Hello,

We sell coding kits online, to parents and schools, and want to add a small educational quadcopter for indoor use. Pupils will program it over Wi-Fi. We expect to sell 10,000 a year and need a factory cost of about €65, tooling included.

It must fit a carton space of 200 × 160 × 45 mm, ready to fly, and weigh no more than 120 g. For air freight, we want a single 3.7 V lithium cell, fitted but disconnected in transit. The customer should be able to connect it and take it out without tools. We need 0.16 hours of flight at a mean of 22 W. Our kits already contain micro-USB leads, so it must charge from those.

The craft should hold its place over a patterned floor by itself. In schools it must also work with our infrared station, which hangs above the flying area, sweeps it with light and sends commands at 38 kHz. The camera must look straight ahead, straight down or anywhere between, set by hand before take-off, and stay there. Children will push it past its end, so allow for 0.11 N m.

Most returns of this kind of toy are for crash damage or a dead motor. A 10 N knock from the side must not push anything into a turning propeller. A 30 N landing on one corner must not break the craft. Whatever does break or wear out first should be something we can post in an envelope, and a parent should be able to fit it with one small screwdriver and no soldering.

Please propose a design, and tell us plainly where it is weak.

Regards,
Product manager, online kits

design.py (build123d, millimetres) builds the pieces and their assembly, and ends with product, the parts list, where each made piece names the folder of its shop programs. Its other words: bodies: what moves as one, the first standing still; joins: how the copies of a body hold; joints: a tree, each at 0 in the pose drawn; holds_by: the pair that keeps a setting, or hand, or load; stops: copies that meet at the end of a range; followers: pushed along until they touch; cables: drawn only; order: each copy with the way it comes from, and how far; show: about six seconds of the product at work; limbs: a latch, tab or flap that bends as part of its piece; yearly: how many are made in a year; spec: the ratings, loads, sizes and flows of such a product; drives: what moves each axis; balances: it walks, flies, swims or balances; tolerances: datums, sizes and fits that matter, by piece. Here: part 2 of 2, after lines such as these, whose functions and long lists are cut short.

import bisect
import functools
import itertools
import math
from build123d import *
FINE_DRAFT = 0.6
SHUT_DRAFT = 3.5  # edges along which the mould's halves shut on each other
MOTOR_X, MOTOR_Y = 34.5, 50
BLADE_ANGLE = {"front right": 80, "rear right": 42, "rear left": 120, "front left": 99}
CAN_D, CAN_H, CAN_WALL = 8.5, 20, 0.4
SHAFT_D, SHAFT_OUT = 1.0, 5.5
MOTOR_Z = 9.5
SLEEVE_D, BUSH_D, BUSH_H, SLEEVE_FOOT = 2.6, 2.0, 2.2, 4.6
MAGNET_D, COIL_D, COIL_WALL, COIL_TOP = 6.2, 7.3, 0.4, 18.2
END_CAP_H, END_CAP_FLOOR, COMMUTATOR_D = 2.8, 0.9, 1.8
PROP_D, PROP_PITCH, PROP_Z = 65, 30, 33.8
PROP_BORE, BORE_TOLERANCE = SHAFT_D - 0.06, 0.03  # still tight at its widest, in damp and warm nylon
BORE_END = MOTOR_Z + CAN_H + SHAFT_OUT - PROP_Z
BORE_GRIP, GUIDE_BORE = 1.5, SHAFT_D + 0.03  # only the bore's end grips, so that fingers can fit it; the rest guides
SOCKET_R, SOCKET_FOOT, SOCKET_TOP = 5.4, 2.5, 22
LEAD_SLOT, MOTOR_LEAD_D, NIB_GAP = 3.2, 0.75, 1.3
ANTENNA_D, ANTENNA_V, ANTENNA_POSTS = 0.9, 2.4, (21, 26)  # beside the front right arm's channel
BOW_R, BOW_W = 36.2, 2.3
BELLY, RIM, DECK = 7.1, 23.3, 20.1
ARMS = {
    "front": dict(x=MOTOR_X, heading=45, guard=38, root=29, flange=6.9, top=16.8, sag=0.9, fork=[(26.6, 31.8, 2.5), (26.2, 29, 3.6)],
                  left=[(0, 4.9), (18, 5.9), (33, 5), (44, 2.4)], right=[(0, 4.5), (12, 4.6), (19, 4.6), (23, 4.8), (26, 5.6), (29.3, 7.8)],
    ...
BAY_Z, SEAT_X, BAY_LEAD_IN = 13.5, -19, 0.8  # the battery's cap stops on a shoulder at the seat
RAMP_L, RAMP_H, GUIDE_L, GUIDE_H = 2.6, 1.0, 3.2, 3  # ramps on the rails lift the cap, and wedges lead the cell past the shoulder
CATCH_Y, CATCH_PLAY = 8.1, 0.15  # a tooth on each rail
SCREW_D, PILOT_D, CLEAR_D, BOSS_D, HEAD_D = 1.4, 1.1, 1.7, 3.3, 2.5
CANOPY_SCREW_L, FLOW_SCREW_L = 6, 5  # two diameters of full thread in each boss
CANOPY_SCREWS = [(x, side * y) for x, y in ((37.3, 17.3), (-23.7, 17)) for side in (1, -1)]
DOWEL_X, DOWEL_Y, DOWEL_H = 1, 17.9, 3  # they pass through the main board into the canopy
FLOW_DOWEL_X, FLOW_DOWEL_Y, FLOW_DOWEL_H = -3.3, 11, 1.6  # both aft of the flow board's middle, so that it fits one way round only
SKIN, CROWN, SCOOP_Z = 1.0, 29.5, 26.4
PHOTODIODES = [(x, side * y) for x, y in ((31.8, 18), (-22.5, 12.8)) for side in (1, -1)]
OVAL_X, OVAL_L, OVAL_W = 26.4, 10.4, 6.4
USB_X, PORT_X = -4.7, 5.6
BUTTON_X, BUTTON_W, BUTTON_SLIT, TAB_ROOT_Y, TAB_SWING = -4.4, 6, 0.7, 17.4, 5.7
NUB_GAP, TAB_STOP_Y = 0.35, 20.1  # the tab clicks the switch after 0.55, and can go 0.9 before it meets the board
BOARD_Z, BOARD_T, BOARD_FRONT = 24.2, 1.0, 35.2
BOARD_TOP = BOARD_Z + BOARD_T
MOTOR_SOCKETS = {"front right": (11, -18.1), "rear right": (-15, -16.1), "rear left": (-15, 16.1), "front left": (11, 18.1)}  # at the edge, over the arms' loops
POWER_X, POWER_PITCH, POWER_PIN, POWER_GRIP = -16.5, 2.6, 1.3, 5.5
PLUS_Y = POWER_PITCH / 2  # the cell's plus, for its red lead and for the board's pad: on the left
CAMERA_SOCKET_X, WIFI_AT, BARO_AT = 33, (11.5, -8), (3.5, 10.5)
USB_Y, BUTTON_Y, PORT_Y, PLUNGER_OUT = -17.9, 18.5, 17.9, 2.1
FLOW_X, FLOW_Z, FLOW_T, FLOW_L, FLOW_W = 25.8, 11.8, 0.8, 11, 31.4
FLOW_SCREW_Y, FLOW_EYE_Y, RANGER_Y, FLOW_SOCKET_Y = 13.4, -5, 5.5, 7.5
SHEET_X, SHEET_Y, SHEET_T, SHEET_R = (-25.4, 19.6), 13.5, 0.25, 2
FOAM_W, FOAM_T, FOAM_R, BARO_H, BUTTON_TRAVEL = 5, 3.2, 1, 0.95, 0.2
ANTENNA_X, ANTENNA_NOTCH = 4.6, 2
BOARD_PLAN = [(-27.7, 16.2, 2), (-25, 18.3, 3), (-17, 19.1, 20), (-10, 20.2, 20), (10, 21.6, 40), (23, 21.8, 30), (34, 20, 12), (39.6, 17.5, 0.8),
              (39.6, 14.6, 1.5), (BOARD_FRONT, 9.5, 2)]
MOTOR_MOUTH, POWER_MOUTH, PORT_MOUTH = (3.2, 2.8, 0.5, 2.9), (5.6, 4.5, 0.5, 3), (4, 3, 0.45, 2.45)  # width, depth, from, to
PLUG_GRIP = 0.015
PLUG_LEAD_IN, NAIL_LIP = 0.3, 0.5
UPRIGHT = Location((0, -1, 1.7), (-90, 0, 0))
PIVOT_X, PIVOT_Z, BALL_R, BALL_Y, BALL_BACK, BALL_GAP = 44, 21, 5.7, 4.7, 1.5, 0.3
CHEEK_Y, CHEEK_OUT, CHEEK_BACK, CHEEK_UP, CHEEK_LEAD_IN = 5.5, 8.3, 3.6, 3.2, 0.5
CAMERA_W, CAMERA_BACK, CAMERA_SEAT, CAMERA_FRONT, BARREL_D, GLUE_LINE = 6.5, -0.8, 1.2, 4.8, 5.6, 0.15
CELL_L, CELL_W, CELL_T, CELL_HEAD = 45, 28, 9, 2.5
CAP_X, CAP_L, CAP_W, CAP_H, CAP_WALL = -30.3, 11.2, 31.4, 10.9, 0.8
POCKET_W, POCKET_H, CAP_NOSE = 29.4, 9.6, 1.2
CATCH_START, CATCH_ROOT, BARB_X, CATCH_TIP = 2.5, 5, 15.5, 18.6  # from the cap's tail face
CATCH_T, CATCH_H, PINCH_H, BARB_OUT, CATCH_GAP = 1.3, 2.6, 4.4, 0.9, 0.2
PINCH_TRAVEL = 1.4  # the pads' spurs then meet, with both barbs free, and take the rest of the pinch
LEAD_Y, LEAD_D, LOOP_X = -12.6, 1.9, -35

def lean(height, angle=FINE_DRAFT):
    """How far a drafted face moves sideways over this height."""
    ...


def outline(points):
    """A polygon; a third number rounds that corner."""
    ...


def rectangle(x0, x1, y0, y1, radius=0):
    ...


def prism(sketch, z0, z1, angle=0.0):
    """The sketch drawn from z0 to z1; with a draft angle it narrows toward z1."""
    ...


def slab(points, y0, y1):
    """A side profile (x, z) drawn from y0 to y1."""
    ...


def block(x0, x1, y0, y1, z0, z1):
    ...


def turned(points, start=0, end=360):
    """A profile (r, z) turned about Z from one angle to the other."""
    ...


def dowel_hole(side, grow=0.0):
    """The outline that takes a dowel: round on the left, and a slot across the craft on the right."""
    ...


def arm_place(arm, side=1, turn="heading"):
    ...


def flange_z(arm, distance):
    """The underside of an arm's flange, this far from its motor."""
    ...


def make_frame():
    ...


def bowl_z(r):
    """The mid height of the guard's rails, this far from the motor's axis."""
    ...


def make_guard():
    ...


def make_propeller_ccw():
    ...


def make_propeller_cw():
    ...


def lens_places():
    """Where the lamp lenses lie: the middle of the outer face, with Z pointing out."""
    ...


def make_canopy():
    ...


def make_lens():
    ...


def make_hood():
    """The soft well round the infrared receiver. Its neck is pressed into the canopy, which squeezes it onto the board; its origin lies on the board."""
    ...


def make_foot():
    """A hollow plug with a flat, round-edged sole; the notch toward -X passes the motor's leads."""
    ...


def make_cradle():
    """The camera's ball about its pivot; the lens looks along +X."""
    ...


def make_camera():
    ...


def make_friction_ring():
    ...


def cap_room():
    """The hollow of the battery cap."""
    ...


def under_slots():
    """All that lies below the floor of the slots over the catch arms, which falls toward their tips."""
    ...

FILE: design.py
def cap_slots():
    """The slots over the two catch arms, and the notches that pass the frame's wedges."""
    h, y = CAP_H / 2, CATCH_Y - CATCH_GAP
    over = lambda side: rectangle(POCKET_H / 2 - 0.5, h + 2, *sorted((side * (y - CATCH_T - 1), side * (y + BARB_OUT))))
    beside = lambda side: rectangle(-GUIDE_H / 2 - 0.4, GUIDE_H / 2 + 0.4, *sorted((side * (POCKET_W / 2 - 0.5), side * (CAP_W / 2 + 1))))
    return [slot for side in (1, -1) for slot in (Rot(Y=90) * prism(over(side), CATCH_ROOT, CATCH_TIP + 1, -SHUT_DRAFT) - under_slots(),
                                                  Rot(Y=90) * prism(beside(side), CAP_L + 1, CAP_L - GUIDE_L - 0.3, SHUT_DRAFT))]


def catch_arm(side):
    """An arm under the battery cap, with a ramp, a square barb, a pad to pinch and a spur that ends the pinch."""
    top, outer = -CAP_H / 2, CATCH_Y - CATCH_GAP
    inner, crest, taper = outer - CATCH_T, outer + BARB_OUT, lean(BARB_X - CATCH_START)
    plan = [(CATCH_START, inner + taper), (BARB_X, inner), (CATCH_TIP, inner + 0.1), (CATCH_TIP, outer - 0.4), (BARB_X + 0.6, crest - 0.02), (BARB_X, crest),
            (BARB_X, outer), (CATCH_START, outer - taper)]
    profile = [(CATCH_START, top + 0.4), (CATCH_START, top + 0.1), (CATCH_ROOT, top - CATCH_H + 0.1), (BARB_X - 5, top - CATCH_H), (BARB_X - 3, top - PINCH_H + 0.1),
               (BARB_X, top - PINCH_H), (CATCH_TIP, top - PINCH_H + 0.1), (CATCH_TIP, top + 0.4)]
    spur = rectangle(BARB_X, BARB_X + CATCH_T, *sorted((side * PINCH_TRAVEL, side * outer)))
    with BuildPart() as arm:
        add([prism(outline([(x, side * y) for x, y in plan]), top - PINCH_H - 1, 0), prism(spur, top - PINCH_H - 1, top - PINCH_H + CATCH_H)])
        add(slab(profile, -10, 10), mode=Mode.INTERSECT)
    return arm.part


def make_battery_cap():
    """Its origin is the middle of its tail face."""
    w, h, widest = CAP_W / 2, CAP_H / 2, CAP_L - CAP_NOSE
    with BuildPart() as cap:
        add(Rot(Y=90) * prism(rectangle(-h, h, -w, w, 1.2), widest, 0, FINE_DRAFT))
        add(Rot(Y=90) * prism(rectangle(-h, h, -w, w, 1.2), widest, CAP_L, 8))  # the rim's lead-in
        add([catch_arm(side) for side in (1, -1)])
        add([cap_room(), *cap_slots()], mode=Mode.SUBTRACT)
        with BuildSketch(Plane.YZ):  # the way out for the leads, which the cell's glue anchors behind it
            with Locations((LEAD_Y, 0)):
                SlotOverall(2 * LEAD_D + 0.5, LEAD_D + 0.3, rotation=90)
        extrude(amount=CAP_WALL, mode=Mode.SUBTRACT)
        with BuildSketch(Plane.YZ):  # grip ribs
            with Locations((1.9, 0)), GridLocations(1.7, 0, 15, 1):
                Rectangle(0.7, CAP_H - 2.6)
        extrude(amount=-0.3)
    return cap.part


def make_cell():
    with BuildPart() as cell:
        with Locations((CELL_HEAD, 0, 0)):
            Box(CELL_L, CELL_W, CELL_T, align=(Align.MIN, Align.CENTER, Align.CENTER))
        fillet(cell.edges().filter_by(Axis.X) + cell.edges().group_by(Axis.X)[-1], 1.2)
        Box(CELL_HEAD, CELL_W - 0.4, CELL_T - 2.6, align=(Align.MIN, Align.CENTER, Align.CENTER))
    return cell.part


def make_sheet():
    with BuildPart() as sheet:
        extrude(rectangle(*SHEET_X, -SHEET_Y, SHEET_Y, SHEET_R), SHEET_T)
    return sheet.part


def make_foam():
    with BuildPart() as foam:
        extrude(rectangle(-FOAM_W / 2, FOAM_W / 2, -FOAM_W / 2, FOAM_W / 2, FOAM_R), FOAM_T)
    return foam.part


def make_main_board():
    with BuildPart() as board:
        with BuildSketch():
            add(outline(BOARD_PLAN + [(x, -y, *r) for x, y, *r in BOARD_PLAN[::-1]]))
            with Locations(*CANOPY_SCREWS[2:]):
                Circle(CLEAR_D / 2, mode=Mode.SUBTRACT)
            for x, y in CANOPY_SCREWS[:2]:  # the front screws stand in open slots
                SlotCenterPoint((x + 0.6, y + math.copysign(1.3, y)), (x, y), CLEAR_D, mode=Mode.SUBTRACT)
            with Locations((ANTENNA_X, -21.6)):
                SlotOverall(5.4, ANTENNA_NOTCH, rotation=90, mode=Mode.SUBTRACT)
            add(rectangle(BUTTON_X - BUTTON_W / 2 - 1, BUTTON_X + BUTTON_W / 2 + 1, TAB_STOP_Y, 25, 1), mode=Mode.SUBTRACT)  # room for the button's tab
            with Locations((POWER_X, POWER_PITCH / 2), (POWER_X, -POWER_PITCH / 2)):
                Circle(POWER_PIN / 2, mode=Mode.SUBTRACT)
            add([Pos(DOWEL_X, side * DOWEL_Y) * dowel_hole(side) for side in (1, -1)], mode=Mode.SUBTRACT)
        extrude(amount=BOARD_T)
    return board.part


def make_flow_board():
    with BuildPart() as board:
        with BuildSketch():
            RectangleRounded(FLOW_L, FLOW_W, 3)
            with Locations((0, FLOW_SCREW_Y), (0, -FLOW_SCREW_Y)):
                Circle(CLEAR_D / 2, mode=Mode.SUBTRACT)
            add([Pos(FLOW_DOWEL_X, side * FLOW_DOWEL_Y) * dowel_hole(side) for side in (1, -1)], mode=Mode.SUBTRACT)
        extrude(amount=FLOW_T)
    return board.part


# The motor is bought as a unit; its parts stand on the underside of the can.
def make_motor_can():
    r, top = CAN_D / 2, CAN_H - 0.5
    return turned([(r, 0), (r, CAN_H, 0.45), (SLEEVE_D / 2, CAN_H), (SLEEVE_D / 2, CAN_H + 0.4), (BUSH_D / 2, CAN_H + 0.4), (BUSH_D / 2, SLEEVE_FOOT),
                   (SLEEVE_D / 2, SLEEVE_FOOT), (SLEEVE_D / 2, top), (r - CAN_WALL, top), (r - CAN_WALL, 0)])


def tube(outer, inner, z0, z1):
    return turned([(inner / 2, z0), (outer / 2, z0), (outer / 2, z1), (inner / 2, z1)])


def make_motor_magnet():
    return tube(MAGNET_D, SLEEVE_D, SLEEVE_FOOT + 0.4, COIL_TOP + 0.3)


def make_motor_bush():
    return tube(BUSH_D, SHAFT_D + 0.03, 0, BUSH_H)


def make_motor_end_cap():
    r = CAN_D / 2 - CAN_WALL
    return turned([(0, 0), (r, 0), (r, END_CAP_H), (r - 0.8, END_CAP_H), (r - 0.8, END_CAP_FLOOR), (0, END_CAP_FLOOR)])


def make_motor_brush():
    """A spring leaf that lies on the commutator, with its post in the end cap."""
    with BuildPart() as brush:
        add(block(-2.3, 1, COMMUTATOR_D / 2, COMMUTATOR_D / 2 + 0.12, 1.5, 2.4))
        add(block(-2.4, -1.7, COMMUTATOR_D / 2, COMMUTATOR_D / 2 + 0.5, END_CAP_FLOOR, 2.4))
    return brush.part


def make_motor_shaft():
    top = CAN_H + SHAFT_OUT
    return turned([(0, END_CAP_FLOOR), (SHAFT_D / 2, END_CAP_FLOOR, 0.3), (SHAFT_D / 2, top, 0.15), (0, top)])


def make_motor_coil():
    r, disc = COIL_D / 2, END_CAP_H + 0.4
    return turned([(SHAFT_D / 2, 1.3), (COMMUTATOR_D / 2, 1.3), (COMMUTATOR_D / 2, disc), (r, disc), (r, COIL_TOP), (r - COIL_WALL, COIL_TOP),
                   (r - COIL_WALL, SLEEVE_FOOT - 0.4), (SHAFT_D / 2, SLEEVE_FOOT - 0.4)])


# Parts on the boards stand on z = 0; a socket's mouth looks toward -Y.
def housing(width, y0, y1, height, mouth):
    """A socket's shell; mouth is the (width, depth, z0, z1) of its opening."""
    with BuildPart() as shell:
        add(block(-width / 2, width / 2, y0, y1, 0, height))
        add(block(-mouth[0] / 2, mouth[0] / 2, y0, y0 + mouth[1], *mouth[2:]), mode=Mode.SUBTRACT)
    return shell.part


def plug(mouth, y0, grip, key):
    """The plug for that opening: a chamfered nose with one corner keyed away, and a grip behind it."""
    width, depth, z0, z1 = mouth
    with BuildPart() as body:
        add(block(-width / 2 - PLUG_GRIP, width / 2 + PLUG_GRIP, y0, y0 + depth, z0 - PLUG_GRIP, z1 + PLUG_GRIP))
        chamfer(body.edges().group_by(Axis.Y)[-1], PLUG_LEAD_IN)
        add(block(-width / 2 - 0.4, width / 2 + 0.4, y0 - grip, y0, z0 - 0.1, z1 + 0.1))
        add(mouth_key(mouth, y0, key), mode=Mode.SUBTRACT)
    return body.part


def mouth_key(mouth, y0, key):
    width, depth, z0, _ = mouth
    return block(width / 2 - key, width / 2 + 0.1, y0, y0 + depth, z0 - 0.1, z0 + key)


def make_motor_socket():
    """Molex PicoBlade 53261, two ways at 1.25."""
    with BuildPart() as part:
        add([housing(4.25, -2.6, 1.6, 3.4, MOTOR_MOUTH), mouth_key(MOTOR_MOUTH, -2.6, 0.5)])
        add([block(side * 3 - 0.9, side * 3 + 0.9, -1.6, 0.6, 0, 1.2) for side in (1, -1)])
    return part.part


def make_motor_plug():
    return plug(MOTOR_MOUTH, -2.6, 1.2, 0.5)


def make_battery_socket():
    """BT2.0; its origin lies between its two pins."""
    with BuildPart() as part:
        add([housing(6.8, -8.5, 1, 3.5, POWER_MOUTH), mouth_key(POWER_MOUTH, -8.5, 0.8)])
        with Locations((POWER_PITCH / 2, 0, 0), (-POWER_PITCH / 2, 0, 0)):
            Cylinder(0.5, BOARD_T + 0.6, align=(Align.CENTER, Align.CENTER, Align.MAX))
    return part.part


def make_battery_plug():
    """Fingernails hook behind the lip at the end of its grip."""
    width, _, z0, z1 = POWER_MOUTH
    half, end = width / 2 + 0.4 + NAIL_LIP, -8.5 - POWER_GRIP
    with BuildPart() as part:
        add([plug(POWER_MOUTH, -8.5, POWER_GRIP, 0.8), block(-half, half, end, end + 0.6, z0 - 0.1, z1 + 0.1 + NAIL_LIP)])
    return part.part


def make_port_socket():
    """JST SH, three ways at 1.0, side entry."""
    with BuildPart() as part:
        add([housing(5, -2.6, 1.7, 2.9, PORT_MOUTH), mouth_key(PORT_MOUTH, -2.6, 0.4)])
    return part.part


def make_port_plug():
    return plug(PORT_MOUTH, -2.6, 1.6, 0.4)


def make_flow_socket():
    """JST SH, three ways at 1.0, top entry."""
    with BuildPart() as part:
        add(UPRIGHT * make_port_socket())
    return part.part


def make_camera_socket():
    """Hirose FH34SRJ, 24 ways at 0.5, with contacts above and below and its latch at the back."""
    return housing(14, -1.55, 2.25, 1, (12.6, 2, 0.3, 0.7))


def make_usb_socket():
    """USB micro-B: a 6.9 x 1.85 opening with its tongue."""
    shell = lambda grow: [(-2.7 - grow, 0.3 - grow), (2.7 + grow, 0.3 - grow), (3.45 + grow, 1.05 - grow / 2), (3.45 + grow, 2.15 + grow, 0.3),
                          (-3.45 - grow, 2.15 + grow, 0.3), (-3.45 - grow, 1.05 - grow / 2)]
    with BuildPart() as part:
        add(slab(shell(0.3), -3.35, 1.65))
        add(slab(shell(0), -3.35, 0.2), mode=Mode.SUBTRACT)
        add(block(-2.5, 2.5, -2.6, 0.2, 1.25, 1.85))
    return part.part


def make_button():
    """Panasonic EVQ-P7A side switch."""
    return housing(3.5, -1.45, 1.45, 1.35, (1.8, 1, 0.25, 1.15))


def make_button_plunger():
    return block(-0.87, 0.87, -PLUNGER_OUT, -0.45 - BUTTON_TRAVEL, 0.28, 1.12)


def make_photodiode():
    """BPW34S, with its two gull-wing leads."""
    with BuildPart() as part:
        add(block(-2.25, 2.25, -2, 2, 0, 1.2))
        add(block(-3.35, 3.35, -0.6, 0.6, 0, 0.5))
        add(block(-1.5, 1.5, -1.5, 1.5, 0.9, 1.2), mode=Mode.SUBTRACT)
    return part.part


def make_photodiode_chip():
    return block(-1.5, 1.5, -1.5, 1.5, 0.9, 1.15)


def make_receiver():
    return block(-2, 2, -2, 2, 0, 0.8)


def make_barometer():
    with BuildPart() as part:
        add(block(-1.25, 1.25, -1, 1, 0, BARO_H))
        with Locations((0.7, 0.4, BARO_H)):
            Hole(0.15, 0.3)
    return part.part


def make_wifi_module():
    """ESP32-S3-MINI-1U: its carrier, shield and antenna socket."""
    with BuildPart() as part:
        add(block(-7.7, 7.7, -7.7, 7.7, 0, 0.8))
        add(block(-6.8, 6.8, -6.8, 6.8, 0.8, 2.4))
        add(block(-7, -3, -7, -3, 0.8, 2.4), mode=Mode.SUBTRACT)
        add(Pos(-5.2, -5.2, 0.8) * Solid.make_cylinder(1.1, 1.6))
    return part.part


def make_flow_sensor():
    """PMW3901 under its lens."""
    with BuildPart() as part:
        add(block(-3, 3, -3, 3, 0, 1.2))
        add(turned([(0, 1.2), (2.8, 1.2), (2.5, 3.1), (1.4, 3.1), (0.6, 2.6), (0, 2.6)]))
    return part.part


def make_ranger():
    """VL53L1X, with its two apertures."""
    with BuildPart() as part:
        add(block(-2.45, 2.45, -1.25, 1.25, 0, 1.56))
        with Locations((-1.4, 0, 1.56), (1.4, 0, 1.56)):
            Hole(0.55, 0.2)
    return part.part


def make_canopy_screw():
    """Countersunk, cross recess; its origin is the top of the head."""
    r, head = SCREW_D / 2, HEAD_D / 2
    with BuildPart() as screw:
        add(turned([(0, 0), (head, 0), (r, r - head), (r, 0.5 - CANOPY_SCREW_L), (0.4, -CANOPY_SCREW_L), (0, -CANOPY_SCREW_L)]))
        add([block(-0.6, 0.6, -0.15, 0.15, -0.4, 0), block(-0.15, 0.15, -0.6, 0.6, -0.4, 0)], mode=Mode.SUBTRACT)
    return screw.part


def make_flow_screw():
    r = SCREW_D / 2
    with BuildPart() as screw:
        add(turned([(0, 1.16), (0.95, 1.16), (1.35, 0.67), (1.35, 0), (r, 0), (r, 1.12 - FLOW_SCREW_L), (0.15, -FLOW_SCREW_L), (0, -FLOW_SCREW_L)]))
        add([block(-0.7, 0.7, -0.15, 0.15, 0.5, 1.2), block(-0.15, 0.15, -0.7, 0.7, 0.5, 1.2)], mode=Mode.SUBTRACT)
    return screw.part


def on_top(x, y, angle=0, z=BOARD_TOP):
    return Location((x, y, z), (0, 0, angle))


def beneath(x, y, angle=0, z=BOARD_Z):
    return Location((x, y, z), (0, 0, angle)) * Rot(Y=180)


CORNERS = {"front right": (ARMS["front"], -1), "rear right": (ARMS["rear"], -1), "rear left": (ARMS["rear"], 1), "front left": (ARMS["front"], 1)}
SPIN = {"front right": 1, "rear right": -1, "rear left": 1, "front left": -1}
SOCKET_AT = {name: arm_place(arm, side, "guard") for name, (arm, side) in CORNERS.items()}
MOTOR_AT = {name: place * Pos(Z=MOTOR_Z) for name, place in SOCKET_AT.items()}
PROP_AT = {name: Location((arm["x"], side * MOTOR_Y, PROP_Z), (0, 0, BLADE_ANGLE[name])) for name, (arm, side) in CORNERS.items()}
MOTOR_PLUG_AT = {name: beneath(x, y, 180 * (y > 0)) for name, (x, y) in MOTOR_SOCKETS.items()}
POWER_AT, PORT_AT, BUTTON_AT = beneath(POWER_X, 0, -90), on_top(PORT_X, PORT_Y, 180), beneath(BUTTON_X, BUTTON_Y, 180)
FLOW_SOCKET_AT = on_top(FLOW_X, FLOW_SOCKET_Y, 0, FLOW_Z + FLOW_T)
PIVOT_AT, CAMERA_SOCKET_AT = Location((PIVOT_X, 0, PIVOT_Z)), on_top(CAMERA_SOCKET_X, 0, 90)

if __name__ == "__main__":
    guard, foot, lens, ring = make_guard(), make_foot(), make_lens(), make_friction_ring()
    can, magnet, bush, end_cap = make_motor_can(), make_motor_magnet(), make_motor_bush(), make_motor_end_cap()
    brush, shaft, coil = make_motor_brush(), make_motor_shaft(), make_motor_coil()
    motor_socket, motor_plug, port_plug = make_motor_socket(), make_motor_plug(), make_port_plug()
    photodiode, chip, canopy_screw, flow_screw = make_photodiode(), make_photodiode_chip(), make_canopy_screw(), make_flow_screw()
    assembly = Compound(children=[
        Location() * make_frame(),  # Frame-1
        Location() * make_canopy(),  # Canopy-1
        *[place * guard for place in SOCKET_AT.values()],  # Guard
        *[place * foot for place in SOCKET_AT.values()],  # Foot
        *[PROP_AT[name] * make_propeller_ccw() for name in SPIN if SPIN[name] > 0],  # Propeller CCW
        *[PROP_AT[name] * make_propeller_cw() for name in SPIN if SPIN[name] < 0],  # Propeller CW
        *[place * can for place in MOTOR_AT.values()],  # Motor can
        *[place * magnet for place in MOTOR_AT.values()],  # Motor magnet
        *[place * Pos(Z=z) * bush for place in MOTOR_AT.values() for z in (SLEEVE_FOOT, CAN_H + 0.4 - BUSH_H)],  # Motor bush
        *[place * end_cap for place in MOTOR_AT.values()],  # Motor end cap
        *[place * Rot(Z=angle) * brush for place in MOTOR_AT.values() for angle in (0, 180)],  # Motor brush
        *[place * shaft for place in MOTOR_AT.values()],  # Motor shaft
        *[place * coil for place in MOTOR_AT.values()],  # Motor coil
        Location((0, 0, BOARD_Z)) * make_main_board(),  # Main board-1
        *[on_top(x, y) * photodiode for x, y in PHOTODIODES],  # Photodiode
        *[on_top(x, y) * chip for x, y in PHOTODIODES],  # Photodiode chip
        on_top(OVAL_X, 0) * make_receiver(),  # Infrared receiver-1
        on_top(OVAL_X, 0) * make_hood(),  # Hood-1
        on_top(*BARO_AT) * make_barometer(),  # Barometer-1
        on_top(*BARO_AT, z=CROWN - SKIN - FOAM_T) * make_foam(),  # Barometer foam-1
        on_top(*WIFI_AT) * make_wifi_module(),  # Wi-Fi module-1
        on_top(USB_X, USB_Y) * make_usb_socket(),  # USB socket-1
        BUTTON_AT * make_button(),  # Button-1
        BUTTON_AT * make_button_plunger(),  # Button plunger-1
        PORT_AT * make_port_socket(),  # Port socket-1
        *[place * port_plug for place in (PORT_AT, FLOW_SOCKET_AT * UPRIGHT)],  # Flow plug
        *[place * motor_socket for place in MOTOR_PLUG_AT.values()],  # Motor socket
        *[place * motor_plug for place in MOTOR_PLUG_AT.values()],  # Motor plug
        POWER_AT * make_battery_socket(),  # Battery socket-1
        POWER_AT * make_battery_plug(),  # Battery plug-1
        CAMERA_SOCKET_AT * make_camera_socket(),  # Camera socket-1
        *[place * lens for place in lens_places()],  # Lamp lens
        *[Location((x, y, SCOOP_Z)) * canopy_screw for x, y in CANOPY_SCREWS],  # Canopy screw
        Location((FLOW_X, 0, FLOW_Z)) * make_flow_board(),  # Flow board-1
        beneath(FLOW_X, FLOW_EYE_Y, 0, FLOW_Z) * make_flow_sensor(),  # Flow sensor-1
        beneath(FLOW_X, RANGER_Y, 90, FLOW_Z) * make_ranger(),  # Rangefinder-1
        FLOW_SOCKET_AT * make_flow_socket(),  # Flow socket-1
        *[Location((FLOW_X, side * FLOW_SCREW_Y, FLOW_Z + FLOW_T)) * flow_screw for side in (1, -1)],  # Flow screw
        PIVOT_AT * make_cradle(),  # Camera cradle-1
        PIVOT_AT * make_camera(),  # Camera-1
        *[PIVOT_AT * Location((0, side * (BALL_Y + CHEEK_Y) / 2, 0), (90, 0, 0)) * ring for side in (1, -1)],  # Friction ring
        Location((0, 0, DECK)) * make_sheet(),  # Insulating sheet-1
        Location((CAP_X, 0, BAY_Z)) * make_battery_cap(),  # Battery cap-1
        Location((CAP_X + CAP_WALL, 0, BAY_Z)) * make_cell(),  # Cell-1
    ])


def waypoint(place, point, way, body="frame"):
    """A cable's point and direction, given in a part's own coordinates."""
    at = (place * Pos(*point)).position
    return [body, [round(v, 2) for v in at], [round(v, 3) for v in ((place * Pos(*point) * Pos(*way)).position - at).normalized()]]


def motor_lead(name, wire, colour):
    """From the end cap out of the socket, along the channel under the arm, and up through the loop into the plug."""
    arm, side = CORNERS[name]
    beam, v, root = arm_place(arm, side), wire * MOTOR_LEAD_D / 2, arm["root"]
    turn = root + (1.6 if arm["x"] > 0 else 0.5)
    under = lambda distance: flange_z(arm, distance) - 0.55
    slope = (-1, 0, under(SOCKET_R + 2) - under(SOCKET_R + 1))
    return {"d": MOTOR_LEAD_D, "finish": colour + " plastic", "through": [
        waypoint(beam, (0.8, v, MOTOR_Z), (0, 0, -1)), waypoint(beam, (-3.2, v, 5.7), (-1, 0, 0)),
        waypoint(beam, (-9, v, under(9)), slope), waypoint(beam, (-turn, v, under(turn)), slope),
        waypoint(beam, (-turn - 4.1, v, under(root) + 4.2), (-0.2, 0, 1)),
        waypoint(MOTOR_PLUG_AT[name], (-wire * 0.625, -6.5, 4.6), (0, 0, -1)), waypoint(MOTOR_PLUG_AT[name], (-wire * 0.625, -3.8, 1.7), (0, 1, 0))]}


def battery_lead(wire, colour):
    """The loop at the tail, from the cell to its plug; wire 1 is plus."""
    start = Vector(CAP_X + CAP_WALL, LEAD_Y, BAY_Z + wire * (LEAD_D / 2 + 0.05))
    end = Vector(POWER_X - 8.5 - POWER_GRIP, wire * PLUS_Y, BOARD_Z - 1.75)
    x = LOOP_X - wire * 0.8
    bow = Edge.make_tangent_arc((x, start.Y, start.Z), (-1, 0, 0), (x, end.Y, end.Z))
    way = [(start, (-1, 0, 0)), *[(bow @ (k / 4), bow % (k / 4)) for k in range(5)], (end, (1, 0, 0))]
    return {"d": LEAD_D, "finish": colour + " rubber", "through": [waypoint(Location(), *step) for step in way]}


def antenna():
    """From the Wi-Fi module down through the board's notch and the right loop, and along the arm to stand out past the motor."""
    here, beam, arm = Location(), arm_place(ARMS["front"], -1), ARMS["front"]
    return {"d": ANTENNA_D, "finish": "white plastic", "through": [
        waypoint(on_top(*WIFI_AT), (-5.2, -6.3, 1.9), (-0.2, -1, 0)), waypoint(here, (5.6, -17.2, 27.2), (-0.2, -1, 0)),
        waypoint(here, (ANTENNA_X, -20.5, BOARD_Z - 0.3), (0, -0.1, -1)),
        waypoint(here, (8.5, -22.8, 15), (0.6, -0.2, -1)), waypoint(beam, (-arm["root"] - 4.6, 2.9, 9.4), (0.15, 0, -1)),
        *[waypoint(beam, (-distance, ANTENNA_V, flange_z(arm, distance) - 0.65), (1, 0, 0)) for distance in (arm["root"] + 1, ANTENNA_POSTS[0])],
        waypoint(here, (33, -38.8, 6), (1, -0.1, 0)), waypoint(here, (52.9, -36.6, 6), (1, 0.1, 0)), waypoint(here, (69.4, -39, 6), (1, -0.3, 0))]}


def flow_lead(pin, colour):
    """From the side port in a loop back under the board, and over the bulkhead to the same pin of the flow board: 1 ground, 2 supply, 3 signal."""
    here, u = Location(), pin - 2
    dx = -0.75 * u
    return {"d": 0.7, "finish": colour + " plastic", "through": [
        waypoint(PORT_AT, (u, -4.2, 1.45), (0, -1, 0)), waypoint(here, (1.8 + dx, 33.5, 26), (-0.3, 1, -0.1)),
        waypoint(here, (0.6 + dx, 37.4, 22.5), (0, 0, -1)), waypoint(here, (2.4 + dx, 33.5, 19.1), (0.3, -1, 0)),
        waypoint(here, (5.2 + dx, 23, 21), (0.1, -1, 0.1)), waypoint(here, (5.9 + dx, 17, 21.3), (0.15, -1, 0)),
        waypoint(here, (11, 12 + dx, 21.1), (1, -0.2, 0)), waypoint(here, (20.5, 9.6 + dx, 21.5), (1, -0.25, 0)),
        waypoint(FLOW_SOCKET_AT * UPRIGHT, (u, -4.2, 1.45), (0, 1, 0))]}


def camera_lead():
    """From the back of the camera, in a slack bow between the cradle's keys, into the socket on top of the board."""
    return {"d": 0.15, "finish": "#b8641e plastic", "through": [
        waypoint(PIVOT_AT, (CAMERA_BACK, 0, -2.4), (-1, 0, 0), "camera"), waypoint(PIVOT_AT, (-2.6, 0, -2.4), (-1, 0, 0), "camera"),
        waypoint(Location(), (BOARD_FRONT + 1.6, 0, BOARD_TOP + 0.5), (-1, 0, 0)), waypoint(CAMERA_SOCKET_AT, (0, 0.45, 0.5), (0, 1, 0))]}

MOTOR = ("coreless brushed motor 8520, 3.7 V, 2.5 A, 40000 rpm unloaded, 1 mm shaft; "
         "two anticlockwise (white lead plus, black minus) and two clockwise (red plus, blue minus)")
BLACK, ORANGE = "#18181a plastic", "#f4742a plastic"
copies = lambda piece, count: [f"{piece}-{k + 1}" for k in range(count)]
PROPELLER = {"front right": "Propeller CCW-1", "rear right": "Propeller CW-1", "rear left": "Propeller CCW-2", "front left": "Propeller CW-2"}
NUMBER = {name: k + 1 for k, name in enumerate(CORNERS)}
motor_parts = lambda n: ([f"Motor {part}-{n}" for part in ("can", "magnet", "end cap", "shaft", "coil")]
                         + [f"Motor {part}-{2 * n - k}" for part in ("bush", "brush") for k in (1, 0)])
ON_BOARD = [*copies("Photodiode", 4), "Infrared receiver-1", "Barometer-1", "Wi-Fi module-1", "USB socket-1", "Port socket-1", "Camera socket-1"]
UNDER_BOARD = [*copies("Motor socket", 4), "Battery socket-1", "Button-1"]
UP, DOWN = [0, 0, 1], [0, 0, -1]

product = {
    "name": "Quadcopter",
    "yearly": 10000,
    "pieces": {
        "Frame": {"folder": "frame", "material": "PA6", "finish": BLACK},
        "Canopy": {"folder": "canopy", "material": "ABS", "finish": "#f3efea plastic"},
        "Guard": {"folder": "guard", "material": "PA6-GF30", "finish": BLACK},
        "Foot": {"folder": "foot", "material": "TPE", "finish": ORANGE},
        "Propeller CCW": {"folder": "propeller_ccw", "material": "PA6", "finish": ORANGE},
        "Propeller CW": {"folder": "propeller_cw", "material": "PA6", "finish": ORANGE},
        "Hood": {"folder": "hood", "material": "TPE", "finish": ORANGE},
        "Lamp lens": {"folder": "lamp_lens", "material": "PC", "finish": "clear"},
        "Camera cradle": {"folder": "camera_cradle", "material": "ABS", "finish": BLACK},
        "Battery cap": {"folder": "battery_cap", "material": "PA6", "finish": BLACK},
        "Insulating sheet": {"folder": "insulating_sheet", "material": "PET", "finish": "clear"},
        "Barometer foam": {"folder": "barometer_foam", "material": "foam", "finish": "dark grey foam"},
        "Main board": {"folder": "main_board", "material": "FR4", "finish": "black plastic"},
        "Flow board": {"folder": "flow_board", "material": "FR4", "finish": "black plastic"},
        "Motor can": {"bought": MOTOR, "material": "steel", "finish": "chrome", "grams": 2.1},
        "Motor magnet": {"bought": MOTOR, "material": "NdFeB", "finish": "blackened steel", "grams": 2.4},
        "Motor bush": {"bought": MOTOR, "material": "sintered bronze", "finish": "brass", "grams": 0.04},
        "Motor end cap": {"bought": MOTOR, "material": "PBT-GF30", "finish": "white plastic", "grams": 0.1},
        "Motor brush": {"bought": MOTOR, "material": "phosphor bronze", "finish": "brass", "grams": 0.007},
        "Motor shaft": {"bought": MOTOR, "material": "stainless steel 420", "finish": "chrome", "grams": 0.15},
        "Motor coil": {"bought": MOTOR, "material": "copper", "finish": "copper", "grams": 0.7},
        "Cell": {"bought": "lithium polymer pouch cell 902845, 3.7 V 1100 mAh 15C, 47.5 long with its protection circuit and that circuit's thermistor, two leads, in a black sleeve", "finish": "#202024 plastic", "grams": 27},
        "Camera": {"bought": "camera module GC2145, 1600 x 1200, 6.5 x 6.5 with 24-way flat lead, 24 long overall", "finish": "#4a4e60 plastic", "grams": 0.4},
        "Photodiode": {"bought": "photodiode BPW34S", "finish": "light grey plastic", "grams": 0.04},
        "Photodiode chip": {"bought": "photodiode BPW34S", "finish": "#2c3a40 plastic", "grams": 0.01},
        "Infrared receiver": {"bought": "infrared receiver TSOP57438", "finish": "black plastic", "grams": 0.03},
        "Barometer": {"bought": "barometer BMP280", "finish": "chrome", "grams": 0.01},
        "Wi-Fi module": {"bought": "Wi-Fi module ESP32-S3-MINI-1U-N4R2, 2 MB PSRAM, 3.3 V, with wire antenna", "finish": "aluminium", "grams": 1.3},
        "Flow sensor": {"bought": "optical flow sensor PMW3901MB with lens", "finish": "black plastic", "grams": 0.15},
        "Rangefinder": {"bought": "laser rangefinder VL53L1X", "finish": "black plastic", "grams": 0.03},
        "USB socket": {"bought": "USB micro-B socket Molex 47346", "finish": "chrome", "grams": 0.25},
        "Button": {"bought": "side push switch EVQ-P7A", "finish": "chrome", "grams": 0.03},
        "Button plunger": {"bought": "side push switch EVQ-P7A", "finish": "black plastic", "grams": 0.01},
        "Port socket": {"bought": "socket JST SM03B-SRSS, 3 ways, 1 A", "finish": "white plastic", "grams": 0.1},
        "Flow socket": {"bought": "socket JST BM03B-SRSS, 3 ways, 1 A", "finish": "white plastic", "grams": 0.1},
        "Flow plug": {"bought": "keyed plug JST SHR-03V, 3 ways, 1 A", "finish": "white plastic", "grams": 0.05},
        "Motor socket": {"bought": "socket Molex PicoBlade 53261-0271, 2 ways, 2.5 A", "finish": "black plastic", "grams": 0.12},
        "Motor plug": {"bought": "keyed plug Molex PicoBlade 51021-0200, 2 ways, 2.5 A", "finish": "black plastic", "grams": 0.06},
        "Battery socket": {"bought": "battery socket BT2.0, right angle, 9 A, 15 A peak", "finish": "black plastic", "grams": 0.4},
        "Battery plug": {"bought": "keyed battery plug BT2.0, 9 A, 15 A peak", "finish": "black plastic", "grams": 0.35},
        "Camera socket": {"bought": "flat lead socket Hirose FH34SRJ-24S, 24 ways", "finish": "white plastic", "grams": 0.1},
        "Friction ring": {"bought": "ORING 3x1"},
        "Flow screw": {"bought": "TAPPING 1.4x5"},
        "Canopy screw": {"bought": "countersunk thread-forming screw 1.4 x 6, cross recess", "material": "steel", "finish": "blackened steel", "grams": 0.07,
                         "threads": [{"male": True, "d": SCREW_D, "pitch": -0.45, "from": [0, 0, -0.5], "to": [0, 0, -CANOPY_SCREW_L]}]},
    },
    "bodies": {
        "frame": ["Frame-1"],
        **{f"{name} rotor": [PROPELLER[name], f"Motor shaft-{n}", f"Motor coil-{n}"] for name, n in NUMBER.items()},
        "camera": ["Camera cradle-1", "Camera-1"],
        "plunger": ["Button plunger-1"],
    },
    "joins": [
        *[[copy, "Frame-1", "press"] for copy in copies("Motor can", 4)],
        *[[copy, "Frame-1", "press"] for copy in copies("Foot", 4)],  # each also snaps in by its bead
        *[[copy, "Frame-1", "snap"] for copy in copies("Guard", 4)],
        *[[PROPELLER[name], f"Motor shaft-{n}", "press"] for name, n in NUMBER.items()],
        *[[copy, "Main board-1", "solder"] for copy in ON_BOARD + UNDER_BOARD],
        *[[copy, "Flow board-1", "solder"] for copy in ("Flow sensor-1", "Rangefinder-1", "Flow socket-1")],
        # Plugs hold by their contacts and detents, and pull out by hand
        *[[f"Motor plug-{n}", f"Motor socket-{n}", "press"] for n in NUMBER.values()],
        ["Flow plug-1", "Port socket-1", "press"], ["Flow plug-2", "Flow socket-1", "press"], ["Battery plug-1", "Battery socket-1", "press"],
        *[[copy, "Canopy-1", "glue"] for copy in copies("Lamp lens", 4)],
        ["Hood-1", "Canopy-1", "press"],
        ["Camera-1", "Camera cradle-1", "glue"], ["Cell-1", "Battery cap-1", "glue"],
        ["Battery cap-1", "Frame-1", "snap"],  # the battery is a drawer that pulls right out, once it is unplugged and its catch is pinched
        ["Insulating sheet-1", "Frame-1", "glue"], ["Barometer foam-1", "Canopy-1", "glue"],  # both are cut from self-adhesive stock
    ],
    "joints": [
        *[{"name": name, "type": "hinge", "on": "frame", "moves": f"{name} rotor", "at": [arm["x"], side * MOTOR_Y, MOTOR_Z + CAN_H / 2], "axis": UP}
          for name, (arm, side) in CORNERS.items()],
        {"name": "camera tilt", "type": "hinge", "on": "frame", "moves": "camera", "at": [PIVOT_X, 0, PIVOT_Z], "axis": [0, 1, 0], "range": [0, 90],
         "holds_by": ["Friction ring-1", "Camera cradle-1"]},  # set by a finger; both rings hold it, each squeezed 20%
        {"name": "button", "type": "slide", "on": "frame", "moves": "plunger", "at": [BUTTON_X, BUTTON_Y + 1.5, BOARD_Z - 0.7], "axis": [0, -1, 0],
         "range": [0, BUTTON_TRAVEL]},
    ],
    "limbs": [{"name": "button tab", "of": "Canopy-1", "at": [BUTTON_X, TAB_ROOT_Y, CROWN - 0.8], "axis": [-1, 0, 0], "range": [0, TAB_SWING],
               "box": [[BUTTON_X - BUTTON_W / 2, TAB_ROOT_Y, RIM - 1], [BUTTON_X + BUTTON_W / 2, 25, CROWN + 1]]}],
    "followers": [{"joint": "button", "between": ["Button plunger-1", "button tab"], "toward": -1}],
    "stops": [{"joint": "camera tilt", "at": angle, "between": ["Camera cradle-1", "Frame-1"]} for angle in (0, 90)],
    # Under its propeller a motor hovers at 21,000 rpm and 1.8 A. At 3.7 V it gives 2.1 mN m at 25,400 rpm and 2.5 A, and 40 g of thrust.
    "drives": [{"joint": name, "by": [f"Motor can-{n}", f"Motor shaft-{n}"], "rated": 0.0018, "peak": 0.0021, "speed": 152400} for name, n in NUMBER.items()],
    "balances": True,
    "tolerances": {piece: {"features": [{"at": [0, 0, BORE_END - BORE_GRIP / 2], "d": PROP_BORE, "size": [-BORE_TOLERANCE, BORE_TOLERANCE]}]}
                   for piece in ("Propeller CCW", "Propeller CW")},
    # Rails: VBAT, 3.3 to 4.2 V from the protected cell through the BT2.0 plug and the 12 A fuse F1, 6 A in hover and 10.5 A for seconds;
    # VBUS, 5 V 0.5 A, into the charger U5 (0.28 A, about five hours, with a timer, and a thermistor over the cell); the TVS array U19 guards the USB data lines;
    # VSYS, 0.7 A, from the cell through the 2 A fuse F2 and Q5, or from VBUS while USB is in, so that the charger feeds the cell alone; VLAMP, 60 mA, from VSYS through Q6;
    # +3V3, 0.6 A from VSYS by the step-down converter U1, which follows a sagging cell 0.16 V lower, so the controller lands at 3.3 V;
    # +2V8 and +1V8 for the camera from U7 and U8; +1V8 for the flow sensor from U2 on the flow board.
    # Motors: each between VBAT and its transistor Q1 to Q4 (CSD16327Q3, 20 A), through sockets J2 to J5 and a pair of 26 AWG leads, 2.5 A at full thrust.
    # A shunt under each transistor reports its current; 50 ms over 4 A (a jammed motor draws 7.8) stops all four, and none starts while USB is in.
    # Camera: flat lead to J6 and the Wi-Fi processor. Flow sensor and rangefinder: three leads to J7 and the flight controller.
    # Stop: each press of the button toggles the latch U10, which switches +3V3 with no firmware; without it the pull-down resistors stop all four motors.
    "cables": [
        battery_lead(1, "#d8281e"), battery_lead(-1, "black"),
        *[motor_lead(name, wire, colour) for name in CORNERS for wire, colour in zip((1, -1), ("white", "black") if SPIN[name] > 0 else ("red", "blue"))],
        flow_lead(1, "#5a1e14"), flow_lead(2, "#d8401e"), flow_lead(3, "#f0a850"),
        antenna(),
        camera_lead(),
    ],
    "order": [
        {"put": ["Frame-1"]},
        *[{"put": motor_parts(n), "from": UP, "travel": 20} for n in NUMBER.values()],
        {"put": copies("Foot", 4), "from": DOWN, "travel": 10},
        {"put": copies("Guard", 4), "from": DOWN, "travel": 35},
        {"group": "flow board", "steps": [
            {"put": ["Flow board-1"]}, {"put": ["Flow sensor-1", "Rangefinder-1"], "from": DOWN, "travel": 5}, {"put": ["Flow socket-1"], "from": UP, "travel": 5}]},
        {"put": ["@flow board"], "from": UP, "travel": 20},
        {"put": copies("Flow screw", 2), "from": UP, "travel": 20},
        {"put": ["Flow plug-2"], "from": UP, "travel": 12},
        {"group": "camera", "steps": [
            {"put": ["Camera cradle-1"]}, {"put": ["Camera-1"], "from": [-1, 0, 0], "travel": 10},
            {"put": ["Friction ring-1"], "from": [0, 1, 0], "travel": 6}, {"put": ["Friction ring-2"], "from": [0, -1, 0], "travel": 6}]},
        {"put": ["@camera"], "from": UP, "travel": 15},
        {"put": ["Insulating sheet-1"], "from": UP, "travel": 10},
        {"group": "main board", "steps": [
            {"put": ["Main board-1"]}, {"put": ON_BOARD + copies("Photodiode chip", 4), "from": UP, "travel": 5},
            {"put": UNDER_BOARD + ["Button plunger-1"], "from": DOWN, "travel": 5}]},
        # The camera's lead stands up ahead of the board as this goes onto its dowels; it is then pushed into its socket, on top and in the open, and latched
        {"put": ["@main board"], "from": UP, "travel": 12},
        *[{"put": [f"Motor plug-{NUMBER[name]}" for name, (_, y) in CORNERS.items() if y == side], "from": [0, side, 0], "travel": 8} for side in (1, -1)],
        {"group": "canopy", "steps": [
            {"put": ["Canopy-1"]}, {"put": ["Barometer foam-1", "Hood-1"], "from": DOWN, "travel": 10},
            *[{"put": [f"Lamp lens-{k + 1}"], "from": waypoint(place, (0, 0, 0), UP)[2], "travel": 4} for k, place in enumerate(lens_places())]]},
        {"put": ["@canopy"], "from": UP, "travel": 15},
        {"put": copies("Canopy screw", 4), "from": UP, "travel": 8},
        {"put": ["Flow plug-1"], "from": [0, 1, 0], "travel": 8},
        {"put": list(PROPELLER.values()), "from": UP, "travel": 8},
        {"group": "battery", "steps": [{"put": ["Cell-1"]}, {"put": ["Battery cap-1"], "from": [-1, 0, 0], "travel": 14}]},
        {"put": ["@battery"], "from": [-1, 0, 0], "travel": 52},
        {"put": ["Battery plug-1"], "from": [-1, 0, 0], "travel": 12},
    ],
    "show": [
        {"move": {"camera tilt": 90}, "seconds": 0.8},
        {"move": {"camera tilt": 0}, "seconds": 0.8},
        {"move": {"button tab": TAB_SWING}, "seconds": 0.3},
        {"move": {"button tab": 0}, "light": True, "seconds": 0.3},
        {"move": {name: spin * 720 for name, spin in SPIN.items()}, "seconds": 1.3},
        {"move": {name: spin * 2880 for name, spin in SPIN.items()}, "seconds": 2.5, "steady": True},
    ],
    # Loads: a knock of ten times the weight on a guard, a hard landing on one foot, and a finger against the camera's stops; none of them lasts.
    "spec": {"size": [140, 175, 38], "grams": 100, "volts": 3.7, "watts": 22, "run_hours": 0.16,
             "loads": [{"on": "Guard-1", "newtons": 10, "way": waypoint(SOCKET_AT["front right"], (0, 0, 0), (-1, 0, 0))[2],
                        "at": waypoint(SOCKET_AT["front right"], (BOW_R, 0, bowl_z(BOW_R)), UP)[1]},
                       {"on": "Foot-3", "newtons": 30, "way": UP, "at": [-MOTOR_X, MOTOR_Y, 0]},
                       {"joint": "camera tilt", "newton_metres": 0.11}]},
}
